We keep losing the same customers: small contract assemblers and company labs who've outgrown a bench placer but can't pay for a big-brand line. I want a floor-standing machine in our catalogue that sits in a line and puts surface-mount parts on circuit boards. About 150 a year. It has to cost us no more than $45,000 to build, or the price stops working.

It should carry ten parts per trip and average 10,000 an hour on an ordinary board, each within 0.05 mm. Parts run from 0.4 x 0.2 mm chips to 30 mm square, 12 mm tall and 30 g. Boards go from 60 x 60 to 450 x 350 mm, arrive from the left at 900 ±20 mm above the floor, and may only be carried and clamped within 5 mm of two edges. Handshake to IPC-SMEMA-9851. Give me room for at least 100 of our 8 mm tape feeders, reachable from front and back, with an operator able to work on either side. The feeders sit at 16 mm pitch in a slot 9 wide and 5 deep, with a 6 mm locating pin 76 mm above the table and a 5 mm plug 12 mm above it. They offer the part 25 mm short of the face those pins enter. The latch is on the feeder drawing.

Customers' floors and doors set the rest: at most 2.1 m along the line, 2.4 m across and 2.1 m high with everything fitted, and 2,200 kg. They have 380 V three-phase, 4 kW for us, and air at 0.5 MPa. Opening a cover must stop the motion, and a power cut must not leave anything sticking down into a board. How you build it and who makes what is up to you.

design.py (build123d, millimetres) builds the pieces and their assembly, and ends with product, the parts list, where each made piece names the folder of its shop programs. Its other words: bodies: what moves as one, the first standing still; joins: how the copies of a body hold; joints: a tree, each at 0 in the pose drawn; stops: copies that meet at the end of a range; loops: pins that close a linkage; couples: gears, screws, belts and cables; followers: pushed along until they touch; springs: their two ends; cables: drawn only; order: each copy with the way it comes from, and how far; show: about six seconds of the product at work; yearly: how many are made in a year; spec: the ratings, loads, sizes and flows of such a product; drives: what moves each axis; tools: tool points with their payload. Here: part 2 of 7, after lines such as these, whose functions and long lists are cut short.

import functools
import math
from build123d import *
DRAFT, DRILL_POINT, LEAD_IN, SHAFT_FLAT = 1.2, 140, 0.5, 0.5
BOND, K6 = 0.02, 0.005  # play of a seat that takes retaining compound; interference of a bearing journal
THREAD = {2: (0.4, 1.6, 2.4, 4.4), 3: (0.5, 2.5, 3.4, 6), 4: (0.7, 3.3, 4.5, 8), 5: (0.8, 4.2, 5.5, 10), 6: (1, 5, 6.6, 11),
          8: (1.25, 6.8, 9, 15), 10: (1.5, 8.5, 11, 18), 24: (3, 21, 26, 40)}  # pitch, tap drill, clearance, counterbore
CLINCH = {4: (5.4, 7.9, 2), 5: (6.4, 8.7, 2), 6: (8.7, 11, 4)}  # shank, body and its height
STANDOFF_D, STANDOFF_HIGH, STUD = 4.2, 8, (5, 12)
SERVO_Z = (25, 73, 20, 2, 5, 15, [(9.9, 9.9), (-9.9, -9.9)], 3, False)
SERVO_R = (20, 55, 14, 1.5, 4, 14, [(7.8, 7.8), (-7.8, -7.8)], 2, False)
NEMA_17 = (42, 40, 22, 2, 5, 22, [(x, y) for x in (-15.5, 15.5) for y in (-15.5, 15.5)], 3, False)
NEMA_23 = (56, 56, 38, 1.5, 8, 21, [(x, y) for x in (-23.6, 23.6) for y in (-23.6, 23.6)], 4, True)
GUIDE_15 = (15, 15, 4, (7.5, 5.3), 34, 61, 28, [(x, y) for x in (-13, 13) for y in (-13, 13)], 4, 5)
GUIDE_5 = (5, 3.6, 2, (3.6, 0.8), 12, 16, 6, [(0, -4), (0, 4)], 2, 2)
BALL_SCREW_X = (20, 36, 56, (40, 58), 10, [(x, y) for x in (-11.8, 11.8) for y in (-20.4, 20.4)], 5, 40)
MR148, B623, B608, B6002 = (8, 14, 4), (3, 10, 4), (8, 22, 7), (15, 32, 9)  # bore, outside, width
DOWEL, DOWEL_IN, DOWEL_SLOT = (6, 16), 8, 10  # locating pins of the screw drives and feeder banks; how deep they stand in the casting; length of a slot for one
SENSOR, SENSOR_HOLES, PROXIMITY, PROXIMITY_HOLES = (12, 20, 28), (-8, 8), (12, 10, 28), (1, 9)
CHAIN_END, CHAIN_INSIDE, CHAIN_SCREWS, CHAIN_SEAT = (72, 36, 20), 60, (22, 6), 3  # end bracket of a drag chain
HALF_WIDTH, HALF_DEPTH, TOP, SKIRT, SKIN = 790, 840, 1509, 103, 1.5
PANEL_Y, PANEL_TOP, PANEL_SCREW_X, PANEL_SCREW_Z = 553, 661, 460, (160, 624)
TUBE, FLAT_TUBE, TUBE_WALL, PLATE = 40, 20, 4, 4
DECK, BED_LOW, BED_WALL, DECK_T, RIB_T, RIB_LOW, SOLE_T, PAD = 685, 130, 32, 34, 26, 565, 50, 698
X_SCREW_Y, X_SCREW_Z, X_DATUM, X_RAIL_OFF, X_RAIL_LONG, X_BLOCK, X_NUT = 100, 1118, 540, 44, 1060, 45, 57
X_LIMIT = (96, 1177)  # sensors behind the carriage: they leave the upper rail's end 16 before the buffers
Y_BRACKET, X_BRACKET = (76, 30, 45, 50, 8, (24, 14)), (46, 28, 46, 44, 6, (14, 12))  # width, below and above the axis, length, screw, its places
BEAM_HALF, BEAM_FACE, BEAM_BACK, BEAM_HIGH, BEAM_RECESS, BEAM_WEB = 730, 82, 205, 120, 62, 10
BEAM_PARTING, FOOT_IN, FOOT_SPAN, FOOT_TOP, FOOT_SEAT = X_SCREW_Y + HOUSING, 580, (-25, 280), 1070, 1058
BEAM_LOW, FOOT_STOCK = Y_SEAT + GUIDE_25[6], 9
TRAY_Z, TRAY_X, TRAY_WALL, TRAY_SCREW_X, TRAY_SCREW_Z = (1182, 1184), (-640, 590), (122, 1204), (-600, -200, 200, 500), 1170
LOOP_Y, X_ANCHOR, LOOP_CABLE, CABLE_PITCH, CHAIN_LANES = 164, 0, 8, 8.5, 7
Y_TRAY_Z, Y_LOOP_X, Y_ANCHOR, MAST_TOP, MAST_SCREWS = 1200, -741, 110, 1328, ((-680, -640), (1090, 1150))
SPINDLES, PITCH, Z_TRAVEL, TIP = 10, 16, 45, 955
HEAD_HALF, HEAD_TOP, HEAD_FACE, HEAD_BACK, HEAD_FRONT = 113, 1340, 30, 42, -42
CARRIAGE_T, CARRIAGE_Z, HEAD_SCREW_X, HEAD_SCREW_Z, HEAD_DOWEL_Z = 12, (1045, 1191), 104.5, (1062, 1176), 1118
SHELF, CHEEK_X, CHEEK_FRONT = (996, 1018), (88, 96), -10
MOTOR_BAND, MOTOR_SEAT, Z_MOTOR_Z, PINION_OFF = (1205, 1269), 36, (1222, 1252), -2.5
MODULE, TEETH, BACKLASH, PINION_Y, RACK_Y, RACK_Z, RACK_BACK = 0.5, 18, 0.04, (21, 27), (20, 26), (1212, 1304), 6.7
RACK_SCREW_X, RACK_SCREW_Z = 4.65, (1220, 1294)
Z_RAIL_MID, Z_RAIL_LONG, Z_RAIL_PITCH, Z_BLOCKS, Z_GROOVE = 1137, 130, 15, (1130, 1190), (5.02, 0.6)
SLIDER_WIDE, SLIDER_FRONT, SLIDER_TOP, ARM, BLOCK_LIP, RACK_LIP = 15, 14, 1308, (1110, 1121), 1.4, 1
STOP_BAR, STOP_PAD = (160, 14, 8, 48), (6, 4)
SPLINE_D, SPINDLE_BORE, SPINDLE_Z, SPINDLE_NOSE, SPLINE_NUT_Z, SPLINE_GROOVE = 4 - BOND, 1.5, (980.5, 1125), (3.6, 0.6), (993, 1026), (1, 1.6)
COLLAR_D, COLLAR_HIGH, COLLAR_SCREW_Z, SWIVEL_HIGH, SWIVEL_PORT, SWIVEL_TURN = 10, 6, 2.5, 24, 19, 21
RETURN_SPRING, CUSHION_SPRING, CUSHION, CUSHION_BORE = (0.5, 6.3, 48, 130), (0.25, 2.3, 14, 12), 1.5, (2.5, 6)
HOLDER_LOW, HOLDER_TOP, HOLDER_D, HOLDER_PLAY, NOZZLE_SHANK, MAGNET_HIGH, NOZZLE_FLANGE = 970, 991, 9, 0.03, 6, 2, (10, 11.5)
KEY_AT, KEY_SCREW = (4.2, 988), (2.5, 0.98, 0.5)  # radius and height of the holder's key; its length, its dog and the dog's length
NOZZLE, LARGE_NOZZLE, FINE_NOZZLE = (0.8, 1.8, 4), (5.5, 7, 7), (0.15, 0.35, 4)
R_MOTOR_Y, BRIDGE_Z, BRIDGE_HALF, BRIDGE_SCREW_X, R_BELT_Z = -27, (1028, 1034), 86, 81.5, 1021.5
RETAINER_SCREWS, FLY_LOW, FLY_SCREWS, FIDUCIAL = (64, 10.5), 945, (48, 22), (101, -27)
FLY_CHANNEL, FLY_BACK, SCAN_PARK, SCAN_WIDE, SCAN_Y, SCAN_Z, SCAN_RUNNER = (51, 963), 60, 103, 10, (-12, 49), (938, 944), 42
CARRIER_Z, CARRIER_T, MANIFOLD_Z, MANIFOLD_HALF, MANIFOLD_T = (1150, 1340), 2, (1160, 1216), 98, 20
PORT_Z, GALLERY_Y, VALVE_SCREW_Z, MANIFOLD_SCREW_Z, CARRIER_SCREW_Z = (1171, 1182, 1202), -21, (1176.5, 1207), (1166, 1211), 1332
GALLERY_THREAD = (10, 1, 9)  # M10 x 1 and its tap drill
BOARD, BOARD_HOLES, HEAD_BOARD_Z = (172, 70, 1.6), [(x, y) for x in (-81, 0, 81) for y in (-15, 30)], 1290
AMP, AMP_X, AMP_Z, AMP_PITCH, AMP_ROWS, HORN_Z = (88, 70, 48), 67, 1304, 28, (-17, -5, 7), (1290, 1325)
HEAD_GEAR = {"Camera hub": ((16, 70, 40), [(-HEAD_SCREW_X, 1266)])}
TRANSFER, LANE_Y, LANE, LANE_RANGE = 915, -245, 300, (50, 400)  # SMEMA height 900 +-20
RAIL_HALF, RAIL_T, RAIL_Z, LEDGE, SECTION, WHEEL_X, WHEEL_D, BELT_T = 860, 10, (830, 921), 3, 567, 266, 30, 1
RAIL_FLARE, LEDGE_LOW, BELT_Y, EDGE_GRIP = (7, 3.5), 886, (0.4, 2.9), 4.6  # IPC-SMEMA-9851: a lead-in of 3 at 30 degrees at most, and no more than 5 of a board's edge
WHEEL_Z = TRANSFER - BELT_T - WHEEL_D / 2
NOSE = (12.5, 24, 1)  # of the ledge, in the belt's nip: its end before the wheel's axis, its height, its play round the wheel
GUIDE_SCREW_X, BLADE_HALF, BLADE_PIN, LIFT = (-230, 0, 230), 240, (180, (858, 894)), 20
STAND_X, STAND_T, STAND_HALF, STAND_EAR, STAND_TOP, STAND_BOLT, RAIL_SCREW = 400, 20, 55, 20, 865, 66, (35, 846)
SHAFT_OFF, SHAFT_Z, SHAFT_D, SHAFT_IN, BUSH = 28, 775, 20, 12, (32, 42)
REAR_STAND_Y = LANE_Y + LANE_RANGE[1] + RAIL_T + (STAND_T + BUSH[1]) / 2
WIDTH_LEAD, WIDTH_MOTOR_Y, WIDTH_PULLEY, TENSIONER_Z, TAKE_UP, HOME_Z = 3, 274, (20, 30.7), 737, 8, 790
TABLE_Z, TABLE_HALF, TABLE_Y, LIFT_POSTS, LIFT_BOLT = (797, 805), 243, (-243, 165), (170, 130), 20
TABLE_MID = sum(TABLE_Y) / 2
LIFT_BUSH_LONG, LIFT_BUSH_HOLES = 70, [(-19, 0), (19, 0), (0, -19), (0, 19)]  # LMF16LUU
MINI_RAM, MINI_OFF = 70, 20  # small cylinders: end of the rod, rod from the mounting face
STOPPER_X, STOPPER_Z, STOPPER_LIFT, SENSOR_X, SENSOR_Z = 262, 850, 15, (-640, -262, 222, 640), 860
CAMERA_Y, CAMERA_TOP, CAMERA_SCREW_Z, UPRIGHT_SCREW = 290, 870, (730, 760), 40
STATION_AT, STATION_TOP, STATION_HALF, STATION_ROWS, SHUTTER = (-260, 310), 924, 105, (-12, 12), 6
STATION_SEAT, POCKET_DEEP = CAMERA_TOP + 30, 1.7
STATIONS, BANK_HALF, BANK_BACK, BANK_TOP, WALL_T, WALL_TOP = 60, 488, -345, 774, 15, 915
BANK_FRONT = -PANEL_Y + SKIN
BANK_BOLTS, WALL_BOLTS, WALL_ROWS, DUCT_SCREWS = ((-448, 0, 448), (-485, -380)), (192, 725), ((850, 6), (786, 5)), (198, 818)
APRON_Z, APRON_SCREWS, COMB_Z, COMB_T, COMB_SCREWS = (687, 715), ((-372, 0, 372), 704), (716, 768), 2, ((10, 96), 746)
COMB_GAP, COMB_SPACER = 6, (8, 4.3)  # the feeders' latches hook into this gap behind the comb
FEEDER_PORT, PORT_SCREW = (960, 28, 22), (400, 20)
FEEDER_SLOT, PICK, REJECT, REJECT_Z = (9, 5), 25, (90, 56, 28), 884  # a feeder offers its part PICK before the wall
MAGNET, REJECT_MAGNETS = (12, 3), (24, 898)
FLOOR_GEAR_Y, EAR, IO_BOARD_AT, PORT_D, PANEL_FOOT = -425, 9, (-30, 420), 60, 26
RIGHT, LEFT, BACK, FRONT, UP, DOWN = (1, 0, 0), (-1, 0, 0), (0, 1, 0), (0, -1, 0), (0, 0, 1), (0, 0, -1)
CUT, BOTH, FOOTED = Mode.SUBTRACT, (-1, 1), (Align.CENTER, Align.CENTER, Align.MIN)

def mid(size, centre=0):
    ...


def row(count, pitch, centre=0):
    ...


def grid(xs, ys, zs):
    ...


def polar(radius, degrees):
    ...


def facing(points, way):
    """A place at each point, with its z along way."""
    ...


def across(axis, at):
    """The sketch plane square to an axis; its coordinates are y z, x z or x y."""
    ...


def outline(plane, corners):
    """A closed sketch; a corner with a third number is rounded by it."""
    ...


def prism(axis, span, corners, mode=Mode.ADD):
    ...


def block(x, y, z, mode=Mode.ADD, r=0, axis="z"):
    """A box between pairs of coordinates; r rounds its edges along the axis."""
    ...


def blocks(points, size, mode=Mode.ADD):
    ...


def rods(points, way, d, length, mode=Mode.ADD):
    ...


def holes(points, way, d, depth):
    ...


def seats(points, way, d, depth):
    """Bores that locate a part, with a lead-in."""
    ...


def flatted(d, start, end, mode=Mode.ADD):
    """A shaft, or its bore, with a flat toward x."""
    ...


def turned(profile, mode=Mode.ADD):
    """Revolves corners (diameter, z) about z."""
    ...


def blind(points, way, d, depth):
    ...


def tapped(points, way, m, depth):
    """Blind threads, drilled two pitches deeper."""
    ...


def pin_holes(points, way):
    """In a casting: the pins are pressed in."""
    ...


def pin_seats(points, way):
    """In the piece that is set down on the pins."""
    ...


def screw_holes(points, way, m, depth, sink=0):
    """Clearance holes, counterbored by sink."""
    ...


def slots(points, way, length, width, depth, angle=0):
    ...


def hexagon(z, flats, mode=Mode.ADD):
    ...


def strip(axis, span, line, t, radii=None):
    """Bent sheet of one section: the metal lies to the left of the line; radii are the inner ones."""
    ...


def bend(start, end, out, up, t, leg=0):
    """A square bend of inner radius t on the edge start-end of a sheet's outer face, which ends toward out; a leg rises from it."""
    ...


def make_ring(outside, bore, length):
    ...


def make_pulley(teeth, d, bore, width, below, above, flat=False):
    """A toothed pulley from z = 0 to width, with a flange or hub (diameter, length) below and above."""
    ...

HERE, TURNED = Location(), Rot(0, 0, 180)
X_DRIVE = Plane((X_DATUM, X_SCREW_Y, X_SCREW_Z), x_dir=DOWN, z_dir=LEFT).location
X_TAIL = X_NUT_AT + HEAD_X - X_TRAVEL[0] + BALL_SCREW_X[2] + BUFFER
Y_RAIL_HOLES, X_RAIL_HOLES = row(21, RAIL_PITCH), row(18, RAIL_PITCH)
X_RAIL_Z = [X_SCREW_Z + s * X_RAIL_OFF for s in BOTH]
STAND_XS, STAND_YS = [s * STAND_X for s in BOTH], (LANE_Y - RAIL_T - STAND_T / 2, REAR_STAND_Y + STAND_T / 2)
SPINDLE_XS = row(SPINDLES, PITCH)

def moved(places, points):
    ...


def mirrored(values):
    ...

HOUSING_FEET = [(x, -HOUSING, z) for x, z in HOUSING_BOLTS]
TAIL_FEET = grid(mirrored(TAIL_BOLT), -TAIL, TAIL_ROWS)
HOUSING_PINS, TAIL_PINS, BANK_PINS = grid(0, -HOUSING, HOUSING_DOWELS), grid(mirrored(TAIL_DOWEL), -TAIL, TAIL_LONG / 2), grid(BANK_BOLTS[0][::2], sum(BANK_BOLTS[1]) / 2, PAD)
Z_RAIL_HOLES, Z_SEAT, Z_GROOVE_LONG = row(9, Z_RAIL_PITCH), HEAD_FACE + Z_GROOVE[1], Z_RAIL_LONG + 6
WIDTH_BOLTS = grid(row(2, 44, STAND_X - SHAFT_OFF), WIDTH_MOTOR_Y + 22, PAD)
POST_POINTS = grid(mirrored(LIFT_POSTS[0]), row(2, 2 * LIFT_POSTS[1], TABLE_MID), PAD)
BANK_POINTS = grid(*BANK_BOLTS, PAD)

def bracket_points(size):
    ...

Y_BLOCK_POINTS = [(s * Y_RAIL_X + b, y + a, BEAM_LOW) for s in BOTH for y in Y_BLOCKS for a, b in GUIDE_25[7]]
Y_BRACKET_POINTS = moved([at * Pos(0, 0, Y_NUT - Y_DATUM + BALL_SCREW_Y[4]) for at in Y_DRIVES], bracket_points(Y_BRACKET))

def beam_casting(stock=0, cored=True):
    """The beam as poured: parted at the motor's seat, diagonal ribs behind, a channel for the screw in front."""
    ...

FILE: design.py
def make_beam():
    with BuildPart() as beam:
        add(beam_casting())
        tapped(grid(X_RAIL_HOLES, BEAM_FACE, X_RAIL_Z), BACK, 4, 12)
        tapped(moved([X_DRIVE], HOUSING_FEET), BACK, 8, 18)
        tapped(moved([X_DRIVE * Pos(0, 0, X_TAIL)], TAIL_FEET), BACK, 5, 14)
        pin_holes(moved([X_DRIVE], HOUSING_PINS) + moved([X_DRIVE * Pos(0, 0, X_TAIL)], TAIL_PINS), BACK)
        tapped(grid(MAST_SCREWS[0], BEAM_FACE, MAST_SCREWS[1]), BACK, 5, 12)
        tapped(grid(TRAY_SCREW_X, BEAM_BACK, TRAY_SCREW_Z), FRONT, 4, 10)
        for points, m in ((Y_BLOCK_POINTS, 6), (Y_BRACKET_POINTS, 8)):
            screw_holes([(x, y, FOOT_TOP) for x, y, _ in points], DOWN, m, FOOT_TOP - BEAM_LOW, FOOT_TOP - FOOT_SEAT)
    return beam.part


def chain_points(anchor):
    return moved([anchor], grid(mirrored(CHAIN_SCREWS[0]), CHAIN_SCREWS[1], 0))


# The ends of the drag chains: on the loop tray, the mast, the beam's tray and the head's horn.
ANCHORS = [Pos(Y_LOOP_X, Y_ANCHOR, Y_TRAY_Z), Pos(Y_LOOP_X, BEAM_FACE - 28, MAST_TOP), Pos(X_ANCHOR, LOOP_Y, TRAY_Z[1]) * Rot(0, 0, 90), Pos(HEAD_HALF - 20, LOOP_Y, HEAD_TOP + 8) * Rot(0, 0, 90)]
TRAY_NUT_POINTS = [(x, y, TRAY_Z[0]) for x, y, _ in chain_points(ANCHORS[2])]


def make_beam_tray():
    with BuildPart() as tray:
        strip("x", TRAY_X, [(BEAM_BACK, TRAY_SCREW_Z - 14), (BEAM_BACK, TRAY_Z[0]), (TRAY_WALL[0], TRAY_Z[0]), TRAY_WALL][::-1], 2)
        screw_holes(grid(TRAY_SCREW_X, BEAM_BACK, TRAY_SCREW_Z), BACK, 4, 2)
        holes(TRAY_NUT_POINTS, UP, CLINCH[4][0], 2)
    return tray.part


def make_mast():
    with BuildPart() as mast:
        (left, right), (low, high) = MAST_SCREWS
        edge = Y_LOOP_X - 38
        prism("y", (BEAM_FACE - PLATE, BEAM_FACE), [(left - 15, low - 12, 4), (right + 15, low - 12, 4), (right + 15, high + 20), (left, MAST_TOP - 2 * PLATE),
                                                    (edge, MAST_TOP - 2 * PLATE), (edge, MAST_TOP - 30, 4), (left - 15, MAST_TOP - 70, 10)])
        bend((edge, BEAM_FACE, MAST_TOP - 2 * PLATE), (left, BEAM_FACE, MAST_TOP - 2 * PLATE), UP, FRONT, PLATE, 46)
        screw_holes(grid(MAST_SCREWS[0], BEAM_FACE, MAST_SCREWS[1]), FRONT, 5, PLATE)
        holes(chain_points(ANCHORS[1]), DOWN, 4, PLATE)
    return mast.part


def make_chain_end():
    """The chain leaves it toward -y; behind, each cable is tied to a tooth of its comb."""
    (wide, long, high), floor = CHAIN_END, (CHAIN_END[2] - LOOP_CABLE) / 2
    with BuildPart() as end:
        prism("x", mid(wide), [(-long / 2, 0), (long / 2, 0), (long / 2, floor), (4, high, 3), (-long / 2, high, 8)])
        block(mid(CHAIN_INSIDE), mid(long), (floor, high), CUT)
        blocks(grid(row(CHAIN_LANES - 1, CABLE_PITCH), long / 2, floor / 2), (3, 12, floor), CUT)
        screw_holes([(x, y, floor) for x, y, _ in chain_points(HERE)], DOWN, 4, floor, floor - CHAIN_SEAT)
    return end.part


# ---------------------------------------------------------------- head
X_BLOCK_POINTS = [(s * X_BLOCK + a, HEAD_BACK, z + b) for s in BOTH for z in X_RAIL_Z for a, b in GUIDE_15[7]]
X_BRACKET_POINTS = [(x, HEAD_BACK, z) for x, _, z in moved([X_DRIVE * Pos(0, 0, X_DATUM - X_NUT + BALL_SCREW_X[4])], bracket_points(X_BRACKET))]
Z_MOTORS = [Plane((x + PINION_OFF, MOTOR_SEAT, Z_MOTOR_Z[k % 2]), x_dir=RIGHT, z_dir=FRONT).location for k, x in enumerate(SPINDLE_XS)]
R_MOTORS = facing(grid(row(SPINDLES // 2, 2 * PITCH), R_MOTOR_Y, BRIDGE_Z[1]), DOWN)
CHEEK_MID, CARRIER_FRONT = sum(CHEEK_X) / 2, CHEEK_FRONT - CARRIER_T
RETAINER_POINTS = grid(mirrored(RETAINER_SCREWS[0]), mirrored(RETAINER_SCREWS[1]), SHELF[0])
FLY_POINTS = grid(mirrored(FLY_SCREWS[0]), mirrored(FLY_SCREWS[1]), SHELF[0])
BRIDGE_POINTS = grid(mirrored(BRIDGE_SCREW_X), R_MOTOR_Y, BRIDGE_Z[1])
AMP_POINTS = [(x, HEAD_FACE, AMP_Z) for s in BOTH for x in row(2, AMP_PITCH, s * AMP_X)]
HORN_POINTS = grid(0, HEAD_BACK, HORN_Z)
STOP_PAD_Z = (ARM[0] - Z_TRAVEL - STOP_PAD[1], SLIDER_TOP)  # their undersides
STOP_BAR_Z = (STOP_PAD_Z[0] - STOP_BAR[2] / 2, STOP_PAD_Z[1] + STOP_PAD[1] + STOP_BAR[2] / 2)
STOP_BAR_POINTS = grid(mirrored(STOP_BAR[3]), HEAD_FACE, STOP_BAR_Z)
SLIDER_SEAT = Z_SEAT - GUIDE_5[6]
SLIDER_POINTS = grid([b for _, b in GUIDE_5[7]], SLIDER_FRONT, Z_BLOCKS)
X_LIMITS = [Pos(x, HEAD_BACK + CARRIAGE_T, X_LIMIT[1]) for x in mirrored(X_LIMIT[0])]
COLLAR_LOW, HOLDER_FLOOR = ARM[0] - COLLAR_HIGH, SPINDLE_Z[0] - CUSHION


def ear_points(gear, y):
    return [(x, y, z + s * (size[1] / 2 + EAR)) for size, spots in gear.values() for x, z in spots for s in BOTH]


def make_carriage():
    with BuildPart() as plate:
        block(mid(2 * HEAD_HALF), (HEAD_BACK, HEAD_BACK + CARRIAGE_T), CARRIAGE_Z, r=5, axis="y")
        screw_holes(X_BLOCK_POINTS, BACK, 4, CARRIAGE_T, 4.5)
        screw_holes(X_BRACKET_POINTS, BACK, 6, CARRIAGE_T, 6.5)
        holes(grid(mirrored(HEAD_SCREW_X), HEAD_BACK, HEAD_SCREW_Z), BACK, 5, CARRIAGE_T)
        for s, d in ((-1, 4 - BOND), (1, 4 + BOND)):  # the dowel is pressed, the diamond pin bonded
            holes([(s * HEAD_SCREW_X, HEAD_BACK, HEAD_DOWEL_Z)], BACK, d, CARRIAGE_T)
        holes(moved(X_LIMITS, grid(0, 0, PROXIMITY_HOLES)), FRONT, 3, CARRIAGE_T)
    return plate.part


def make_head_base():
    with BuildPart() as base:
        inner, outer = CHEEK_X
        block(mid(2 * HEAD_HALF), (HEAD_FACE, HEAD_BACK), (SHELF[0], HEAD_TOP))
        block(mid(2 * HEAD_HALF), (HEAD_FRONT, HEAD_FACE), SHELF)
        cheek = [(inner, SHELF[1], 10.5), (inner, HEAD_TOP), (outer, HEAD_TOP), (outer, SHELF[1], 10.5), (HEAD_HALF, SHELF[1]), (HEAD_HALF, SHELF[0])]
        prism("y", (CHEEK_FRONT, HEAD_FACE), cheek + [(-c[0], *c[1:]) for c in cheek[::-1]])
        block(mid(2 * HEAD_HALF), (MOTOR_SEAT, HEAD_BACK), MOTOR_BAND, CUT)
        seats(grid(SPINDLE_XS, 0, SHELF[0]), UP, MR148[1], 20)
        holes(grid(SPINDLE_XS, 0, SHELF[0]), UP, 12.5, SHELF[1] - SHELF[0])
        holes(grid(mirrored(FIDUCIAL[0]), FIDUCIAL[1], SHELF[0]), UP, 16.5, SHELF[1] - SHELF[0])
        holes(grid(mirrored(BRIDGE_SCREW_X), R_MOTOR_Y, SHELF[0]), UP, 3, SHELF[1] - SHELF[0])
        tapped(RETAINER_POINTS + FLY_POINTS, UP, 3, 8)
        seats(moved(Z_MOTORS, [(0, 0, 0)]), FRONT, SERVO_Z[2] + 0.05, MOTOR_SEAT - HEAD_FACE)
        screw_holes(moved(Z_MOTORS, [(x, y, MOTOR_SEAT - HEAD_FACE) for x, y in SERVO_Z[6]]), BACK, 3, MOTOR_SEAT - HEAD_FACE, 3.2)
        slots(grid(SPINDLE_XS, HEAD_FACE, Z_RAIL_MID), BACK, Z_GROOVE_LONG, *Z_GROOVE, 90)  # each locates a rail
        tapped(grid(SPINDLE_XS, Z_SEAT, [Z_RAIL_MID + z for z in Z_RAIL_HOLES]), BACK, 2, 5.5)
        tapped(grid(mirrored(CHEEK_MID), CHEEK_FRONT, (*MANIFOLD_SCREW_Z, CARRIER_SCREW_Z)), BACK, 3, 9)
        screw_holes(grid(mirrored(HEAD_SCREW_X), HEAD_FACE, HEAD_SCREW_Z), BACK, 5, HEAD_BACK - HEAD_FACE)
        seats(grid(mirrored(HEAD_SCREW_X), HEAD_BACK, HEAD_DOWEL_Z), FRONT, 4.02, HEAD_BACK - HEAD_FACE)
        screw_holes(AMP_POINTS, BACK, 3, HEAD_BACK - HEAD_FACE)
        holes(HORN_POINTS, FRONT, 5, HEAD_BACK - HEAD_FACE)
        holes(ear_points(HEAD_GEAR, HEAD_FACE), BACK, 4, HEAD_BACK - HEAD_FACE)
        holes(STOP_BAR_POINTS, BACK, 3, HEAD_BACK - HEAD_FACE)
    return base.part


def make_stop_bar():
    """One at each end of the stroke; the sliders land on its pad."""
    long, deep, high, screw = STOP_BAR
    with BuildPart() as bar:
        block(mid(long), (HEAD_FACE - deep, HEAD_FACE), mid(high))
        screw_holes(grid(mirrored(screw), HEAD_FACE, 0), FRONT, 3, deep)
    return bar.part


def make_stop_pad():
    with BuildPart() as pad:
        front = HEAD_FACE - STOP_BAR[1]
        block(mid(STOP_BAR[0]), (front, front + STOP_PAD[0]), (0, STOP_PAD[1]))
    return pad.part


def make_slider():
    """It runs on two blocks. They and the rack lie against its lips, which sets the mesh."""
    with BuildPart() as slider:
        back, rise, side = RACK_Y[0], SLIDER_SEAT - RACK_Y[0], SLIDER_WIDE / 2
        low, high = Z_BLOCKS[0] - GUIDE_5[5] / 2, Z_BLOCKS[1] + GUIDE_5[5] / 2
        prism("x", mid(SLIDER_WIDE), [(-7.5, ARM[0]), (back, ARM[0]), (back, low - rise, 2.5), (SLIDER_SEAT, low), (SLIDER_SEAT, high), (back, high + rise, 2.5),
                                      (back, SLIDER_TOP), (SLIDER_FRONT, SLIDER_TOP), (SLIDER_FRONT, ARM[1], 4.5), (-7.5, ARM[1])])
        prism("x", (GUIDE_5[4] / 2, side), [(SLIDER_SEAT, low), (SLIDER_SEAT + BLOCK_LIP, low + BLOCK_LIP), (SLIDER_SEAT + BLOCK_LIP, high - BLOCK_LIP), (SLIDER_SEAT, high)])
        prism("x", (RACK_BACK, side), [(back, RACK_Z[0] - 3), (back + RACK_LIP, RACK_Z[0]), (back + RACK_LIP, SLIDER_TOP), (back, SLIDER_TOP)])
        seats([(0, 0, ARM[0])], UP, B623[1] + BOND, B623[2])
        holes([(0, 0, ARM[0])], UP, 8, B623[2] + 1)
        holes([(0, 0, ARM[0])], UP, 6, ARM[1] - ARM[0])
        screw_holes(SLIDER_POINTS, BACK, 2, SLIDER_SEAT - SLIDER_FRONT)
        screw_holes(grid(RACK_SCREW_X, SLIDER_FRONT, RACK_SCREW_Z), BACK, 2, back - SLIDER_FRONT)
    return slider.part


PITCH_RADIUS, TOOTH_PITCH, PINION_WIDE = MODULE * TEETH / 2, MODULE * math.pi, PINION_Y[1] - PINION_Y[0]
RACK_LINE = PINION_OFF + PITCH_RADIUS
RACK_GAPS = [RACK_Z[0] + (k + 0.5) * TOOTH_PITCH for k in range(int((RACK_Z[1] - RACK_Z[0]) / TOOTH_PITCH))]


def make_rack():
    with BuildPart() as rack:
        flank = lambda depth: TOOTH_PITCH / 4 + BACKLASH / 2 - depth * math.tan(math.radians(20))
        tip, root = RACK_LINE - MODULE, RACK_LINE + 1.25 * MODULE
        teeth = [c for z in RACK_GAPS for c in ((tip, z - flank(-MODULE)), (root, z - flank(1.25 * MODULE)), (root, z + flank(1.25 * MODULE)), (tip, z + flank(-MODULE)))]
        prism("y", RACK_Y, [(RACK_BACK, RACK_Z[0]), (tip, RACK_Z[0]), *teeth, (tip, RACK_Z[1]), (RACK_BACK, RACK_Z[1])][::-1])
        holes(grid(RACK_SCREW_X, RACK_Y[0], RACK_SCREW_Z), BACK, 2, RACK_Y[1] - RACK_Y[0])
    return rack.part


def make_pinion():
    """Involute teeth of 20 degrees; one tooth points along x."""
    base = PITCH_RADIUS * math.cos(math.radians(20))
    involute = lambda r: math.tan(a := math.acos(min(base / r, 1))) - a
    half = lambda r: math.degrees((TOOTH_PITCH / 4 - BACKLASH / 2) / PITCH_RADIUS + involute(PITCH_RADIUS) - involute(r))
    root, radii, step = PITCH_RADIUS - 1.25 * MODULE, (base, PITCH_RADIUS, PITCH_RADIUS + MODULE), 360 / TEETH
    with BuildPart() as pinion:
        with BuildSketch():
            with BuildLine():
                for a in (k * step for k in range(TEETH)):
                    for s in BOTH:
                        Line(polar(root, a + s * half(base)), polar(base, a + s * half(base)))
                        ThreePointArc(*[polar(r, a + s * half(r)) for r in radii])
                    ThreePointArc(*[polar(radii[2], a + s * half(radii[2])) for s in (-1, 0, 1)])
                    ThreePointArc(polar(root, a + half(base)), polar(root, a + step / 2), polar(root, a + step - half(base)))
            make_face()
        extrude(amount=PINION_WIDE)
        flatted(SERVO_Z[4] + 2 * BOND, 0, PINION_WIDE, CUT)
    return pinion.part


def pinion_turn(z):
    """The turn that puts a tooth of the pinion at this height into a gap of its rack."""
    return math.degrees((min(RACK_GAPS, key=lambda gap: abs(gap - z)) - z) / PITCH_RADIUS)


def make_spindle():
    """Its grooves run out at the top, so that it draws down out of the head; the holder's key stops at their lower end."""
    (low, high), journal, (bore, deep), (wide, root) = SPINDLE_Z, B623[0] + K6, CUSHION_BORE, SPLINE_GROOVE
    with BuildPart() as shaft:
        turned([(bore, low), (SPINDLE_NOSE[0], low), (SPINDLE_NOSE[0], low + SPINDLE_NOSE[1]), (SPLINE_D, low + SPINDLE_NOSE[1] + 0.2), (SPLINE_D, ARM[0]), (journal, ARM[0]), (journal, high), (SPINDLE_BORE, high), (SPINDLE_BORE, low + deep), (bore, low + deep)])
        for s in BOTH:
            block((s * root, s * SPLINE_D), mid(wide), (KEY_AT[1] - KEY_SCREW[1] / 2, ARM[0]), CUT)
    return shaft.part


def make_spline_nut():
    low, high = SPLINE_NUT_Z
    with BuildPart() as nut:
        turned([(4.04, low), (9.6, low), (9.6, SHELF[0]), (MR148[0] - BOND, SHELF[0]), (MR148[0] - BOND, high), (4.04, high)])
        for s in BOTH:
            block((s * 1.65, s * 2.5), mid(0.94), SPLINE_NUT_Z)
        block(((MR148[0] - BOND) / 2 - SHAFT_FLAT, MR148[0]), mid(MR148[0]), (high - 10, high), CUT)  # for the pulley
    return nut.part


def make_bearing_spacer():
    return make_ring(MR148[1] - 0.1, 12, 20 - 2 * MR148[2])


def make_collar():
    with BuildPart() as collar:
        turned([(4, 0), (COLLAR_D, 0), (COLLAR_D, COLLAR_HIGH - 1), (5.2, COLLAR_HIGH - 1), (5.2, COLLAR_HIGH), (4, COLLAR_HIGH)])
        seats([(0, 0, 0)], UP, 4, COLLAR_HIGH)
        holes([(0, 0, COLLAR_SCREW_Z)], FRONT, 2, COLLAR_D)
    return collar.part


def make_return_spring():
    return make_ring(RETURN_SPRING[1], RETURN_SPRING[1] - 2 * RETURN_SPRING[0], COLLAR_LOW - SPLINE_NUT_Z[1])


def make_cushion_spring():
    return make_ring(CUSHION_SPRING[1], CUSHION_SPRING[1] - 2 * CUSHION_SPRING[0], CUSHION + CUSHION_BORE[1])


def make_holder():
    """It slides on the spindle's end, against the cushion spring."""
    high, socket, floor, bore, d = HOLDER_TOP - HOLDER_LOW, NOZZLE_SHANK + MAGNET_HIGH, HOLDER_FLOOR - HOLDER_LOW, SPLINE_D + HOLDER_PLAY, HOLDER_D
    with BuildPart() as holder:
        turned([(5, 0), (d - 0.8, 0), (d, 0.4), (d, high - 0.4), (d - 0.8, high), (3.8, high), (3.8, floor), (SPINDLE_BORE, floor), (SPINDLE_BORE, socket), (5, socket)])
        seats([(0, 0, 0)], UP, 5, socket)
        seats([(0, 0, high)], DOWN, bore, high - floor - 0.5)
        holes([(0, 0, KEY_AT[1] - HOLDER_LOW)], RIGHT, 2, d)
    return holder.part


def make_key_screw():
    long, dog, dog_long = KEY_SCREW
    with BuildPart() as screw:
        turned([(0, -long), (dog, -long), (dog, dog_long - long), (2, dog_long - long), (2, 0), (0, 0)])
        hexagon((-0.8, 0), 0.9, CUT)
    return screw.part


def make_nozzle(size):
    (bore, tip, neck), (low, high), seat = size, NOZZLE_FLANGE, HOLDER_LOW - TIP
    with BuildPart() as nozzle:
        cone = [(tip, 3), (neck, 8)] if neck > tip else []
        turned([(bore, 0), (tip, 0), *cone, (neck, low), (11, low), (11, high), (7, high), (7, seat), (4.95, seat), (4.95, seat + NOZZLE_SHANK - 0.5), (4.2, seat + NOZZLE_SHANK),
                (2, seat + NOZZLE_SHANK), (2, 7), (bore, 7)])
    return nozzle.part


def make_swivel():
    with BuildPart() as swivel:
        bore = B623[0] + 0.06
        turned([(bore, -5), (6, -5), (6, 0), (10, 0), (10, SWIVEL_HIGH), (0, SWIVEL_HIGH), (0, SWIVEL_PORT + 2), (bore, SWIVEL_PORT + 2)])
        rods([(0, -3, SWIVEL_PORT)], FRONT, 7, 9)
        holes([(0, 0, SWIVEL_PORT)], FRONT, 2.5, 12)
    return swivel.part


def make_retainer():
    with BuildPart() as plate:
        block(mid(162), mid(29), (SHELF[0] - SKIN, SHELF[0]), r=3)
        holes(grid(SPINDLE_XS, 0, SHELF[0]), DOWN, 12.5, SKIN)
        screw_holes(RETAINER_POINTS, DOWN, 3, SKIN)
    return plate.part


def make_bridge():
    with BuildPart() as bridge:
        post = BRIDGE_HALF - 9
        prism("y", mid(28, R_MOTOR_Y - 1), [(-BRIDGE_HALF, SHELF[1]), (-post, SHELF[1]), (-post, BRIDGE_Z[0]), (post, BRIDGE_Z[0]), (post, SHELF[1]), (BRIDGE_HALF, SHELF[1]), (BRIDGE_HALF, BRIDGE_Z[1]), (-BRIDGE_HALF, BRIDGE_Z[1])])
        seats(moved(R_MOTORS, [(0, 0, 0)]), DOWN, SERVO_R[2] + 0.05, BRIDGE_Z[1] - BRIDGE_Z[0])
        screw_holes(moved(R_MOTORS, [(x, y, BRIDGE_Z[1] - BRIDGE_Z[0]) for x, y in SERVO_R[6]]), UP, 2, BRIDGE_Z[1] - BRIDGE_Z[0], 2.2)
        holes(BRIDGE_POINTS, DOWN, 4.5, BRIDGE_Z[1] - SHELF[1])  # wide, so that it slides to tighten the belts
    return bridge.part


def scan_runner(x, play=0.0, mode=Mode.ADD):
    """The T by which the arm hangs in its housing."""
    neck, head, low, high = 3 + play, 7 + play, FLY_LOW + 4 - play, FLY_LOW + 10 + play
    side = [(neck, SCAN_Z[1]), (neck, low), (head, low), (head, high)]
    prism("x", x, [(SCAN_RUNNER + y, z) for y, z in side] + [(SCAN_RUNNER - y, z) for y, z in side[::-1]], mode)


def make_flying_camera():
    """An LED bar before the nozzles; behind them the line sensor, and the guide and motor of the arm."""
    wide, top = FLY_CHANNEL
    with BuildPart() as camera:
        block(mid(176), (HEAD_FRONT, HEAD_BACK), (FLY_LOW, SHELF[0]), r=3)
        block(mid(2 * HEAD_HALF), (wide / 2, FLY_BACK), (FLY_LOW, SHELF[0]), r=3)
        block(mid(166), mid(31), (FLY_LOW, SHELF[0]), CUT, r=3)
        block(mid(2 * HEAD_HALF), mid(wide), (FLY_LOW, top), CUT)
        block(mid(160), (-wide / 2 - 1.5, -wide / 2), mid(10, TIP), CUT)
        scan_runner(mid(2 * SCAN_PARK + SCAN_WIDE), 0.05, CUT)
        screw_holes([(x, y, FLY_LOW) for x, y, _ in FLY_POINTS], UP, 3, SHELF[0] - FLY_LOW, SHELF[0] - FLY_LOW - 5)
    return camera.part


def make_scan_arm():
    """It passes under the raised nozzles while the head travels; its prism shows the sensor each part's underside, to 14 x 20."""
    with BuildPart() as arm:
        block(mid(SCAN_WIDE), SCAN_Y, SCAN_Z, r=1)
        scan_runner(mid(SCAN_WIDE))
        block(mid(4), mid(22), (SCAN_Z[1] - 0.5, SCAN_Z[1]), CUT)
    return arm.part


def make_fiducial_camera():
    with BuildPart() as camera:
        block(mid(24), mid(24), (0, 50), r=2)
        rods([(0, 0, 0)], DOWN, 16, 44)
        rods([(0, 0, 50)], UP, 10, 8)
    return camera.part


def make_carrier_plate():
    with BuildPart() as plate:
        block(mid(2 * MANIFOLD_HALF), (CARRIER_FRONT, CHEEK_FRONT), CARRIER_Z, r=4, axis="y")
        block(mid(130), (CARRIER_FRONT, CHEEK_FRONT), (MANIFOLD_Z[1] + 10, HEAD_BOARD_Z - 28), CUT, r=8, axis="y")
        screw_holes(grid(mirrored(CHEEK_MID), CHEEK_FRONT, (*MANIFOLD_SCREW_Z, CARRIER_SCREW_Z)), FRONT, 3, CARRIER_T)
        holes([(x, CHEEK_FRONT, HEAD_BOARD_Z + y) for x, y in BOARD_HOLES], FRONT, STANDOFF_D, CARRIER_T)
    return plate.part


def make_manifold():
    front = CARRIER_FRONT - MANIFOLD_T
    with BuildPart() as manifold:
        block(mid(2 * MANIFOLD_HALF), (front, CARRIER_FRONT), MANIFOLD_Z)
        holes(grid(-MANIFOLD_HALF, GALLERY_Y, PORT_Z[1:]), RIGHT, GALLERY_THREAD[2], 2 * MANIFOLD_HALF)  # air, vacuum
        for s in BOTH:
            holes(grid(s * MANIFOLD_HALF, GALLERY_Y, PORT_Z[1:]), (-s, 0, 0), GALLERY_THREAD[0], 10)
        blind(grid(SPINDLE_XS, GALLERY_Y, MANIFOLD_Z[0]), UP, THREAD[5][1], PORT_Z[0] - MANIFOLD_Z[0] + 2)
        holes(grid(SPINDLE_XS, GALLERY_Y, MANIFOLD_Z[0]), UP, 5, 6)
        holes(grid(SPINDLE_XS, front, PORT_Z), BACK, 2.5, GALLERY_Y - front)
        tapped(grid(SPINDLE_XS, front, VALVE_SCREW_Z), BACK, 2, 4.5)
        screw_holes(grid(mirrored(CHEEK_MID), front, MANIFOLD_SCREW_Z), BACK, 3, MANIFOLD_T)
    return manifold.part


def make_vacuum_valve():
    """On the manifold's face at y = 0: body, the solenoids of the vacuum valve and of the blow valve, and filter."""
    with BuildPart() as valve:
        block(mid(12), (-8, 0), (PORT_Z[0] - 6, MANIFOLD_Z[1]))
        block(mid(12), (-30, 0), (MANIFOLD_Z[1] - 4, MANIFOLD_Z[1] + 2))
        for y in ((-14, 0), (-30, -16)):
            block(mid(12), y, (MANIFOLD_Z[1] + 2, MANIFOLD_Z[1] + 26), r=1.5)
        rods([(0, -13, VALVE_SCREW_Z[0] + 4)], UP, 11, 19)
        screw_holes(grid(0, 0, VALVE_SCREW_Z), FRONT, 2, 8)
        holes(grid(0, 0, PORT_Z), FRONT, 2.5, 4)
    return valve.part


def make_fitting(m, thread, flats, high, bore):
    with BuildPart() as fitting:
        rods([(0, 0, 0)], DOWN, m, thread)
        hexagon((0, 0.45 * high if bore else high), flats)
        if bore:
            rods([(0, 0, 0)], UP, 0.95 * flats, high)
            holes([(0, 0, high)], DOWN, bore, high + thread)
    return fitting.part


def make_board():
    with BuildPart() as board:
        block(mid(BOARD[0]), mid(BOARD[1]), (0, BOARD[2]))
        holes([(x, y, 0) for x, y in BOARD_HOLES], UP, 3.2, BOARD[2])
    return board.part


def make_head_drive():
    wide, deep, high = AMP
    with BuildPart() as drive:
        block(mid(wide), (0, deep), mid(high), r=2, axis="y")
        blocks(grid(row(10, 8), deep / 2 + 6, high / 2 - 3), (4, deep - 12, 6), CUT)
        blocks(grid(row(4, 20), deep, AMP_ROWS), (16, 8, 9))  # eight motors; above them supply, bus, link and limit sensor
        holes(grid(row(2, AMP_PITCH), 0, 0), BACK, 3, 8)
    return drive.part


def make_cable_horn():
    with BuildPart() as horn:
        top, back = HEAD_TOP + 8, LOOP_Y + 41
        prism("z", (top - PLATE, top), [(-20, HEAD_BACK + 2 * PLATE), (20, HEAD_BACK + 2 * PLATE), (20, LOOP_Y - 47, 6), (HEAD_HALF, LOOP_Y - 41, 6), (HEAD_HALF, back, 6), (-20, back, 6)])
        bend((-20, HEAD_BACK + 2 * PLATE, top), (20, HEAD_BACK + 2 * PLATE, top), FRONT, DOWN, PLATE, top - HORN_Z[0] + 10)
        screw_holes(HORN_POINTS, BACK, 5, PLATE)
        holes(chain_points(ANCHORS[3]), DOWN, 4, PLATE)
    return horn.part


# ---------------------------------------------------------------- conveyor
SECTIONS = row(3, SECTION)
BELT_MOTORS = facing([(x + WHEEL_X, -RAIL_T, WHEEL_Z) for x in SECTIONS], BACK)
IDLER_POINTS = [(x - WHEEL_X, 0, WHEEL_Z) for x in SECTIONS]
GUIDE_POINTS = grid(GUIDE_SCREW_X, -RAIL_T / 2, RAIL_Z[1])
RAIL_POINTS = [(x + s * RAIL_SCREW[0], 0, RAIL_SCREW[1]) for x in STAND_XS for s in BOTH]
BLADE_POINTS = grid(mirrored(BLADE_PIN[0]), LEDGE, BLADE_PIN[1])
STOPPER_POINTS = grid(row(2, 18, STOPPER_X), 0, STOPPER_Z)
SENSOR_POINTS = [(x, 0, SENSOR_Z + z) for x in SENSOR_X for z in SENSOR_HOLES]
BLADE_TOP = RAIL_Z[1] - LIFT  # at the end of the stroke it meets the guide, so that the thinnest board is squeezed


def make_conveyor_rail():
    with BuildPart() as rail:
        block(mid(2 * RAIL_HALF), (-RAIL_T, 0), RAIL_Z, r=4, axis="y")
        for x in SECTIONS:
            block(mid(2 * BLADE_HALF, x), (0, LEDGE), (LEDGE_LOW, TRANSFER - BELT_T), r=2, axis="y")  # carries the belt and backs the blade
            block(mid(2 * (WHEEL_X - NOSE[0]), x), (0, LEDGE), mid(NOSE[1], WHEEL_Z))  # keeps fingers out of the nips, and clears the motor's screws
            holes(grid([x - WHEEL_X, x + WHEEL_X], LEDGE, WHEEL_Z), FRONT, WHEEL_D + 2 * NOSE[2], LEDGE)
        for s in BOTH:
            prism("z", RAIL_Z, [(s * (RAIL_HALF - RAIL_FLARE[0]), 0), (s * RAIL_HALF, -RAIL_FLARE[1]), (s * RAIL_HALF, 0)][::s], CUT)
        rods(BLADE_POINTS[::2], FRONT, 16, LEDGE)
        holes(BLADE_POINTS, FRONT, 4, RAIL_T + LEDGE)
        holes(moved(BELT_MOTORS, [(0, 0, 0)]), BACK, NEMA_17[2] + 0.5, RAIL_T)
        screw_holes(moved(BELT_MOTORS, [(x, y, RAIL_T) for x, y in NEMA_17[6]]), FRONT, 3, RAIL_T, 3.5)
        holes(IDLER_POINTS, FRONT, 5, RAIL_T)
        screw_holes(RAIL_POINTS, FRONT, 5, RAIL_T, 5.5)
        holes(STOPPER_POINTS + SENSOR_POINTS, FRONT, 3, RAIL_T)
        tapped(moved([Pos(x, 0, 0) for x in SECTIONS], GUIDE_POINTS), DOWN, 3, 7)
    return rail.part


def make_board_guide():
    """The upper clamp plate; it overhangs the board's edge."""
    with BuildPart() as guide:
        half, lip = SECTION / 2 - 4, EDGE_GRIP
        prism("z", (RAIL_Z[1], RAIL_Z[1] + 2), [(-half, -RAIL_T), (half, -RAIL_T), (half, 1), (half - 15, lip), (-half + 15, lip), (-half, 1)])
        screw_holes(GUIDE_POINTS, UP, 3, 2)
    return guide.part

def make_blade():
    """The lower clamp plate; it stands on the lift table."""
    with BuildPart() as blade:
        top, waist = BLADE_TOP, RAIL_Z[0]
        prism("y", (EDGE_GRIP - SKIN, EDGE_GRIP), [(-BLADE_HALF, TABLE_Z[1], 2), (-BLADE_HALF + 30, TABLE_Z[1], 2), (-BLADE_HALF + 40, waist, 4), (BLADE_HALF - 40, waist, 4),
                                                   (BLADE_HALF - 30, TABLE_Z[1], 2), (BLADE_HALF, TABLE_Z[1], 2), (BLADE_HALF, top, 2), (-BLADE_HALF, top, 2)])
        slots([(x, y, z - LIFT / 2) for x, y, z in BLADE_POINTS], BACK, LIFT + 7, 6.3, 3, 90)
        block(mid(SENSOR[0] + 2, SENSOR_X[2]), (LEDGE, EDGE_GRIP), mid(SENSOR[2] + LIFT + 4, SENSOR_Z - LIFT / 2), CUT, r=2, axis="y")  # for the sensor at the stop
    return blade.part


def make_belt_wheel():
    with BuildPart() as wheel:
        turned([(0, 0), (WHEEL_D, 0), (WHEEL_D, LEDGE), (WHEEL_D + 1.6, LEDGE), (WHEEL_D + 1.6, LEDGE + 1), (15, LEDGE + 1), (15, 11.7), (0, 11.7)])
        seats([(0, 0, 0)], UP, NEMA_17[4] + 0.02, 11.7)
        holes([(0, 0, 8.2)], RIGHT, 3, 8)
    return wheel.part


def make_idler():
    with BuildPart() as wheel:
        turned([(8.05, 0.3), (WHEEL_D, 0.3), (WHEEL_D, LEDGE + 0.3), (WHEEL_D + 1.6, LEDGE + 0.3), (WHEEL_D + 1.6, LEDGE + 1.3), (16, LEDGE + 1.3), (16, 6), (8.05, 6)])
    return wheel.part


def stand_outline(top):
    ear = STAND_BOLT + 10
    side = [(ear, PAD), (ear, PAD + STAND_EAR), (STAND_HALF, PAD + STAND_EAR, 4), (STAND_HALF, top, 4)]
    return side + [(-c[0], *c[1:]) for c in side[::-1]]


def make_stand(front):
    """Carries one end of a guide shaft and of a lead screw; the front one also carries the fixed rail."""
    way, face = (FRONT, STAND_T / 2) if front else (BACK, -STAND_T / 2)
    with BuildPart() as stand:
        prism("y", mid(STAND_T), stand_outline(STAND_TOP if front else SHAFT_Z + 32))
        seats([(SHAFT_OFF, face, SHAFT_Z)], way, SHAFT_D + 0.02, SHAFT_IN)
        screw_holes([(SHAFT_OFF, face, SHAFT_Z)], way, 6, STAND_T)
        seats([(-SHAFT_OFF, face, SHAFT_Z)], way, B608[1] + BOND, B608[2] + 0.5 * (not front))  # the rear bearing is bonded where it lands
        holes([(-SHAFT_OFF, face, SHAFT_Z)], way, 18, STAND_T)
        screw_holes(grid(mirrored(STAND_BOLT), 0, PAD), UP, 8, STAND_EAR)
        if front:
            holes(grid(mirrored(RAIL_SCREW[0]), face, RAIL_SCREW[1]), way, 5, STAND_T)
        else:
            slots([(0, face, TENSIONER_Z)], way, TAKE_UP + 8.4, 8.4, STAND_T, 90)
            tapped(grid(0, face, [HOME_Z + z for z in PROXIMITY_HOLES]), way, 3, 7)
    return stand.part


def make_rail_carrier():
    with BuildPart() as carrier:
        block(mid(2 * STAND_HALF), (0, STAND_T), (SHAFT_Z - 28, STAND_TOP), r=4, axis="y")
        seats([(SHAFT_OFF, STAND_T, SHAFT_Z)], FRONT, BUSH[0] + BOND, STAND_T)
        holes([(-SHAFT_OFF, 0, SHAFT_Z)], BACK, 22.5, STAND_T)
        holes(grid(-SHAFT_OFF, 0, row(2, 32, SHAFT_Z)), BACK, 4, STAND_T)
        holes(grid(mirrored(RAIL_SCREW[0]), 0, RAIL_SCREW[1]), BACK, 5, STAND_T)
    return carrier.part


LANE_SPAN = REAR_STAND_Y - LANE_Y + RAIL_T  # between the stands
SLEEVE_LONG = LANE_RANGE[0] + 2 * RAIL_T - (BUSH[1] - STAND_T) / 2


def make_guide_shaft():
    with BuildPart() as shaft:
        rods([(0, 0, -SHAFT_IN)], UP, SHAFT_D, LANE_SPAN + 2 * SHAFT_IN)
        holes([(0, 0, -SHAFT_IN)], UP, 6, 15)
        holes([(0, 0, LANE_SPAN + SHAFT_IN)], DOWN, 6, 15)
    return shaft.part


def make_stop_sleeve():
    return make_ring(28, SHAFT_D + 0.1, SLEEVE_LONG)


def make_lead_screw():
    end = LANE_SPAN + WIDTH_MOTOR_Y - REAR_STAND_Y - NEMA_23[5] - 1
    with BuildPart() as screw:
        turned([(0, -8), (8 + K6, -8), (8 + K6, 0), (12, 0), (12, LANE_SPAN), (8 + K6, LANE_SPAN), (8 + K6, LANE_SPAN + 8), (8, LANE_SPAN + 8), (8, end), (0, end)])
    return screw.part


def make_width_pulley():
    with BuildPart() as pulley:
        add(make_pulley(*WIDTH_PULLEY, 8, 11, (35, 1), (35, 7)))
        holes([(0, 0, 14.5)], BACK, 4, 20)
    return pulley.part


def make_tensioner_stud():
    """Its collar bears on the stand at z = 0."""
    with BuildPart() as stud:
        turned([(0, -STAND_T - 11), (8, -STAND_T - 11), (8, 0), (16, 0), (16, 1.9), (10, 1.9), (10, 15.1), (16, 15.1), (16, 20), (0, 20)])
        hexagon((15, 20), 6, CUT)
    return stud.part


def make_lead_nut():
    with BuildPart() as nut:
        turned([(12.1, -5), (42, -5), (42, 0), (22, 0), (22, 25), (12.1, 25)])
        screw_holes(grid(0, mirrored(16), 0), DOWN, 4, 5)
    return nut.part


def make_width_bracket():
    with BuildPart() as bracket:
        strip("x", mid(72), [(38, PAD), (-4, PAD), (-4, SHAFT_Z + 34)][::-1], 4)
        holes([(0, 0, SHAFT_Z)], FRONT, NEMA_23[2] + 0.5, 4)
        holes([(x, 0, SHAFT_Z + y) for x, y in NEMA_23[6]], FRONT, 4, 4)
        screw_holes([(x - STAND_X + SHAFT_OFF, y - WIDTH_MOTOR_Y, z) for x, y, z in WIDTH_BOLTS], UP, 6, 4)
    return bracket.part


def make_lift_table():
    with BuildPart() as table:
        thick = TABLE_Z[1] - TABLE_Z[0]
        block(mid(2 * TABLE_HALF), TABLE_Y, TABLE_Z, r=6)
        holes([(x, y, TABLE_Z[0]) for x, y, _ in POST_POINTS], UP, 18, thick)
        holes([(x + a, y + b, TABLE_Z[0]) for x, y, _ in POST_POINTS for a, b in LIFT_BUSH_HOLES], UP, 4, thick)
        screw_holes([(0, TABLE_MID, TABLE_Z[0])], UP, 8, thick)
    return table.part


def make_lift_post():
    with BuildPart() as post:
        turned([(0, -15), (10, -15), (10, 0), (16, 0), (16, TABLE_Z[1] + 16 - PAD), (15, TABLE_Z[1] + 17 - PAD), (0, TABLE_Z[1] + 17 - PAD)])
    return post.part


def make_lift_bush():
    with BuildPart() as bush:
        turned([(16.04, -LIFT_BUSH_LONG), (28, -LIFT_BUSH_LONG), (28, -6), (48, -6), (48, 0), (16.04, 0)])
        screw_holes([(x, y, 0) for x, y in LIFT_BUSH_HOLES], DOWN, 4, 6)
    return bush.part


def make_cylinder(x, y, high, piston, rod, stroke, bolts, way, m):
    """A compact air cylinder from z = 0, with its rod on the z axis."""
    with BuildPart() as body:
        block(x, y, (0, high), r=3)
        holes([(0, 0, 6)], UP, piston + 0.06, stroke + 8)
        holes([(0, 0, 6)], UP, rod + 0.06, high)
        screw_holes(bolts, way, m, 100)
    return body.part


def make_piston(piston, rod, top, m=0):
    with BuildPart() as ram:
        turned([(0, 6), (piston, 6), (piston, 14), (rod, 14), (rod, top), (0, top)])
        if m:
            holes([(0, 0, top)], DOWN, m, 14)
    return ram.part


def make_support_pin():
    high = BLADE_TOP - TABLE_Z[1]
    with BuildPart() as pin:
        turned([(0, 3), (12.02, 3), (12.02, 0), (24, 0), (24, 24), (16, 28), (16, high - 36), (3, high), (0, high)])
    return pin.part


def make_sensor():
    """It lies on y = 0 and looks along z."""
    wide, deep, long = SENSOR
    with BuildPart() as sensor:
        block(mid(wide), (0, deep), mid(long), r=1.5, axis="y")
        rods([(0, 13, long / 2)], UP, 7, 1)
        screw_holes(grid(0, 0, SENSOR_HOLES), BACK, 3, deep)
    return sensor.part


def make_proximity_sensor():
    """It lies on y = 0 and senses metal within 4 of its face."""
    wide, deep, long = PROXIMITY
    with BuildPart() as sensor:
        block(mid(wide), (0, deep), mid(long), r=1.5, axis="y")
        holes([(0, deep, 5 - long / 2)], FRONT, 8, 0.2)
        screw_holes(grid(0, deep, PROXIMITY_HOLES), FRONT, 3, deep, 3.5)
    return sensor.part


# ---------------------------------------------------------------- fixed camera, nozzle station, reject box
def make_upright():
    """One carries the fixed camera and its light, one the nozzle station."""
    with BuildPart() as stand:
        prism("y", mid(STAND_T), stand_outline(CAMERA_TOP))
        screw_holes(grid(mirrored(STAND_BOLT), 0, PAD), UP, 8, STAND_EAR)
        screw_holes(grid(0, -STAND_T / 2, CAMERA_SCREW_Z), BACK, 4, STAND_T)
        tapped(grid(mirrored(UPRIGHT_SCREW), 0, CAMERA_TOP), DOWN, 4, 12)
    return stand.part


def make_fixed_camera():
    with BuildPart() as camera:
        block(mid(44), (-22, 25), (CAMERA_SCREW_Z[0] - 12, CAMERA_SCREW_Z[1] + 14), r=3)
        turned([(0, 770), (34, 770), (34, 790), (40, 790), (40, 835), (34, 835), (34, 832), (0, 832)])
        holes(grid(0, 25, CAMERA_SCREW_Z), FRONT, 4, 8)
    return camera.part


def make_camera_light():
    with BuildPart() as light:
        block(mid(100), mid(96), (0, 36), r=6)
        loft([outline(across("z", z), [polar(r, 22.5 + a) for a in range(0, 360, 45)]) for z, r in ((0, 24), (36, 44))], mode=CUT)
        screw_holes(grid(mirrored(UPRIGHT_SCREW), 35, 36), DOWN, 4, 36, 26)
    return light.part


POCKET_POINTS = grid(SPINDLE_XS, STATION_ROWS, STATION_TOP)
SHUTTER_POINTS = grid(mirrored(92), 0, STATION_TOP)
SHUTTER_RAM = (STATION_HALF - 42, -27, STATION_TOP - 15)  # the cylinder's foot; it lies along x on the station's front


def make_nozzle_station():
    """The front row holds the spare nozzles, the rear row takes those of the head; a spindle reaches them at a stroke of 42.7."""
    with BuildPart() as body:
        block(mid(2 * STATION_HALF), mid(-2 * SHUTTER_RAM[1]), (CAMERA_TOP, STATION_TOP), r=3)
        holes(POCKET_POINTS, DOWN, 11.2, POCKET_DEEP)
        blind(POCKET_POINTS, DOWN, LARGE_NOZZLE[2] + 0.5, 13)
        tapped(SHUTTER_POINTS, DOWN, 4, 9)
        screw_holes(grid(mirrored(UPRIGHT_SCREW), 0, STATION_TOP), DOWN, 4, STATION_TOP - CAMERA_TOP, STATION_TOP - STATION_SEAT)
        tapped(grid(SHUTTER_RAM[0] + 15, -27, row(2, 18, SHUTTER_RAM[2])), BACK, 3, 9)
    return body.part


def make_shutter():
    """Keyholes hold the nozzles' flanges down until it slides."""
    with BuildPart() as shutter:
        z, end = STATION_TOP + 0.1, SHUTTER_RAM[0] + MINI_RAM - SKIN
        prism("z", (z, z + SKIN), [(-STATION_HALF + 2, -24, 3), (end - 16, -24, 3), (end - 16, -56, 3), (end, -56), (end, -38), (end - 4, -38), (end - 4, 24, 3), (-STATION_HALF + 2, 24, 3)])
        bend((end, -56, z + SKIN), (end, -38, z + SKIN), RIGHT, DOWN, SKIN, 25)
        holes([(x - SHUTTER, y, z) for x, y, _ in POCKET_POINTS], UP, 11.6, SKIN)
        slots(grid(-SHUTTER / 2, STATION_ROWS, z), UP, (SPINDLES - 1) * PITCH + SHUTTER + 8, 7.6, SKIN)
        slots([(x - SHUTTER / 2, y, z) for x, y, _ in SHUTTER_POINTS], UP, SHUTTER + 6, 6.3, SKIN)
        screw_holes([(end, -47, SHUTTER_RAM[2])], RIGHT, 3, 5)
    return shutter.part


def open_box(x, y, z, t, up, leg):
    """A tray: a floor between x, y and z, of which one pair is its thickness, with four walls along up."""
    spans, axes = [x, y, z], (RIGHT, BACK, UP)
    n = [abs(v) for v in up].index(1)
    inner = [span if k == n else (span[0] + 2 * t, span[1] - 2 * t) for k, span in enumerate(spans)]
    block(*inner)
    for k in {0, 1, 2} - {n}:
        for side in (0, 1):
            ends = [[spans[n][up[n] < 0] if i == n else inner[k][side] if i == k else inner[i][end] for i in range(3)] for end in (0, 1)]
            bend(*ends, Vector(axes[k]) * (2 * side - 1), up, t, leg)


def make_reject_box():
    """Two magnets hold it on the feeder wall, so that it is taken off by hand."""
    with BuildPart() as box:
        back = BANK_BACK + WALL_T
        open_box(mid(REJECT[0]), (back, back + REJECT[1]), (REJECT_Z, REJECT_Z + 1), 1, UP, REJECT[2])
    return box.part


# ---------------------------------------------------------------- feeder banks
STATION_XS = row(STATIONS, PITCH)
WALL_POINTS = grid(row(5, WALL_BOLTS[0]), BANK_BACK, WALL_BOLTS[1])
DUCT_POINTS = grid(row(5, DUCT_SCREWS[0]), BANK_BACK, DUCT_SCREWS[1])
DUCT_LOW = DUCT_SCREWS[1] - 20
PORT_POINTS = grid(row(3, PORT_SCREW[0]), BANK_BACK + WALL_T + PORT_SCREW[1], DUCT_LOW)
CONTACT_Y = BANK_FRONT - COMB_T + COMB_GAP  # the contact bar's face
APRON_POINTS, COMB_POINTS = grid(APRON_SCREWS[0], BANK_FRONT, APRON_SCREWS[1]), grid(row(*COMB_SCREWS[0]), CONTACT_Y + COMB_T, COMB_SCREWS[1])
MAGNET_POINTS = grid(mirrored(REJECT_MAGNETS[0]), BANK_BACK + WALL_T, REJECT_MAGNETS[1])


def make_feeder_table():
    """Its slots lie above the comb, so that the feeders slide in from the front."""
    with BuildPart() as table:
        block(mid(2 * BANK_HALF), (BANK_FRONT, BANK_BACK), (PAD, BANK_TOP))
        block(mid(2 * BANK_HALF), (BANK_FRONT, CONTACT_Y + COMB_T), (COMB_Z[0], BANK_TOP), CUT)
        pin_seats(BANK_PINS[:1], UP)
        slots(BANK_PINS[1:], UP, DOWEL_SLOT, DOWEL[0] + BOND, DOWEL[1] - DOWEL_IN + 1)  # the far pin only stops it turning
        blocks(grid(STATION_XS, (BANK_FRONT + BANK_BACK) / 2, BANK_TOP), (FEEDER_SLOT[0], BANK_BACK - BANK_FRONT, 2 * FEEDER_SLOT[1]), CUT)
        screw_holes([(x, y, BANK_TOP) for x, y, _ in BANK_POINTS], DOWN, 8, BANK_TOP - PAD, BANK_TOP - PAD - 20)
        tapped(APRON_POINTS + COMB_POINTS, BACK, 4, 12)
        tapped(WALL_POINTS, FRONT, 6, 12)
    return table.part


def make_feeder_wall():
    with BuildPart() as wall:
        block(mid(2 * BANK_HALF), (BANK_BACK, BANK_BACK + WALL_T), (PAD + 2, WALL_TOP), r=4, axis="y")
        for z, d in WALL_ROWS:  # for each feeder's locating pin and its plug
            holes(grid(STATION_XS, BANK_BACK, z), BACK, d + 0.1, WALL_T)
        screw_holes(WALL_POINTS, BACK, 6, WALL_T)
        screw_holes(DUCT_POINTS, BACK, 4, WALL_T, 4)
        holes(MAGNET_POINTS, FRONT, MAGNET[0] + BOND, MAGNET[1])
    return wall.part


def make_feeder_duct():
    with BuildPart() as duct:
        y, z = BANK_BACK + WALL_T, DUCT_SCREWS[1]
        strip("x", mid(FEEDER_PORT[0]), [(y, z + 14), (y, DUCT_LOW), (y + FEEDER_PORT[1] + 2, DUCT_LOW)], PLATE)
        holes([(x, y, z) for x, _, z in DUCT_POINTS], BACK, 4, PLATE)
        screw_holes(PORT_POINTS, UP, 4, PLATE)
    return duct.part


def make_feeder_port():
    with BuildPart() as port:
        y, (long, deep, high) = BANK_BACK + WALL_T, FEEDER_PORT
        block(mid(long), (y, y + deep), (DUCT_LOW - high, DUCT_LOW))
        blocks(grid(STATION_XS, y, WALL_ROWS[1][0]), (6, 20, 6), CUT)
        holes(PORT_POINTS, DOWN, 4, 8)
    return port.part


def make_contact_bar():
    """The feeders' latches earth themselves on it."""
    with BuildPart() as bar:
        block(mid(2 * BANK_HALF - 8), (CONTACT_Y, CONTACT_Y + COMB_T), (COMB_Z[0] + 2, COMB_Z[1] - 2))
        screw_holes(COMB_POINTS, FRONT, 4, COMB_T)
    return bar.part


def make_latch_comb():
    with BuildPart() as comb:
        y = CONTACT_Y - COMB_GAP
        block(mid(2 * BANK_HALF), (y - COMB_T, y), COMB_Z, r=2, axis="y")
        slots(grid(STATION_XS, y, COMB_SCREWS[1]), FRONT, 32, 6, COMB_T, 90)
        holes(grid(STATION_XS, y, COMB_Z[0] + 6), FRONT, 5, COMB_T)
        screw_holes([(x, y, z) for x, _, z in COMB_POINTS], FRONT, 4, COMB_T)
    return comb.part


def make_apron():
    with BuildPart() as apron:
        block(mid(2 * BANK_HALF), (-PANEL_Y, BANK_FRONT), APRON_Z)
        screw_holes(APRON_POINTS, FRONT, 4, SKIN)
    return apron.part
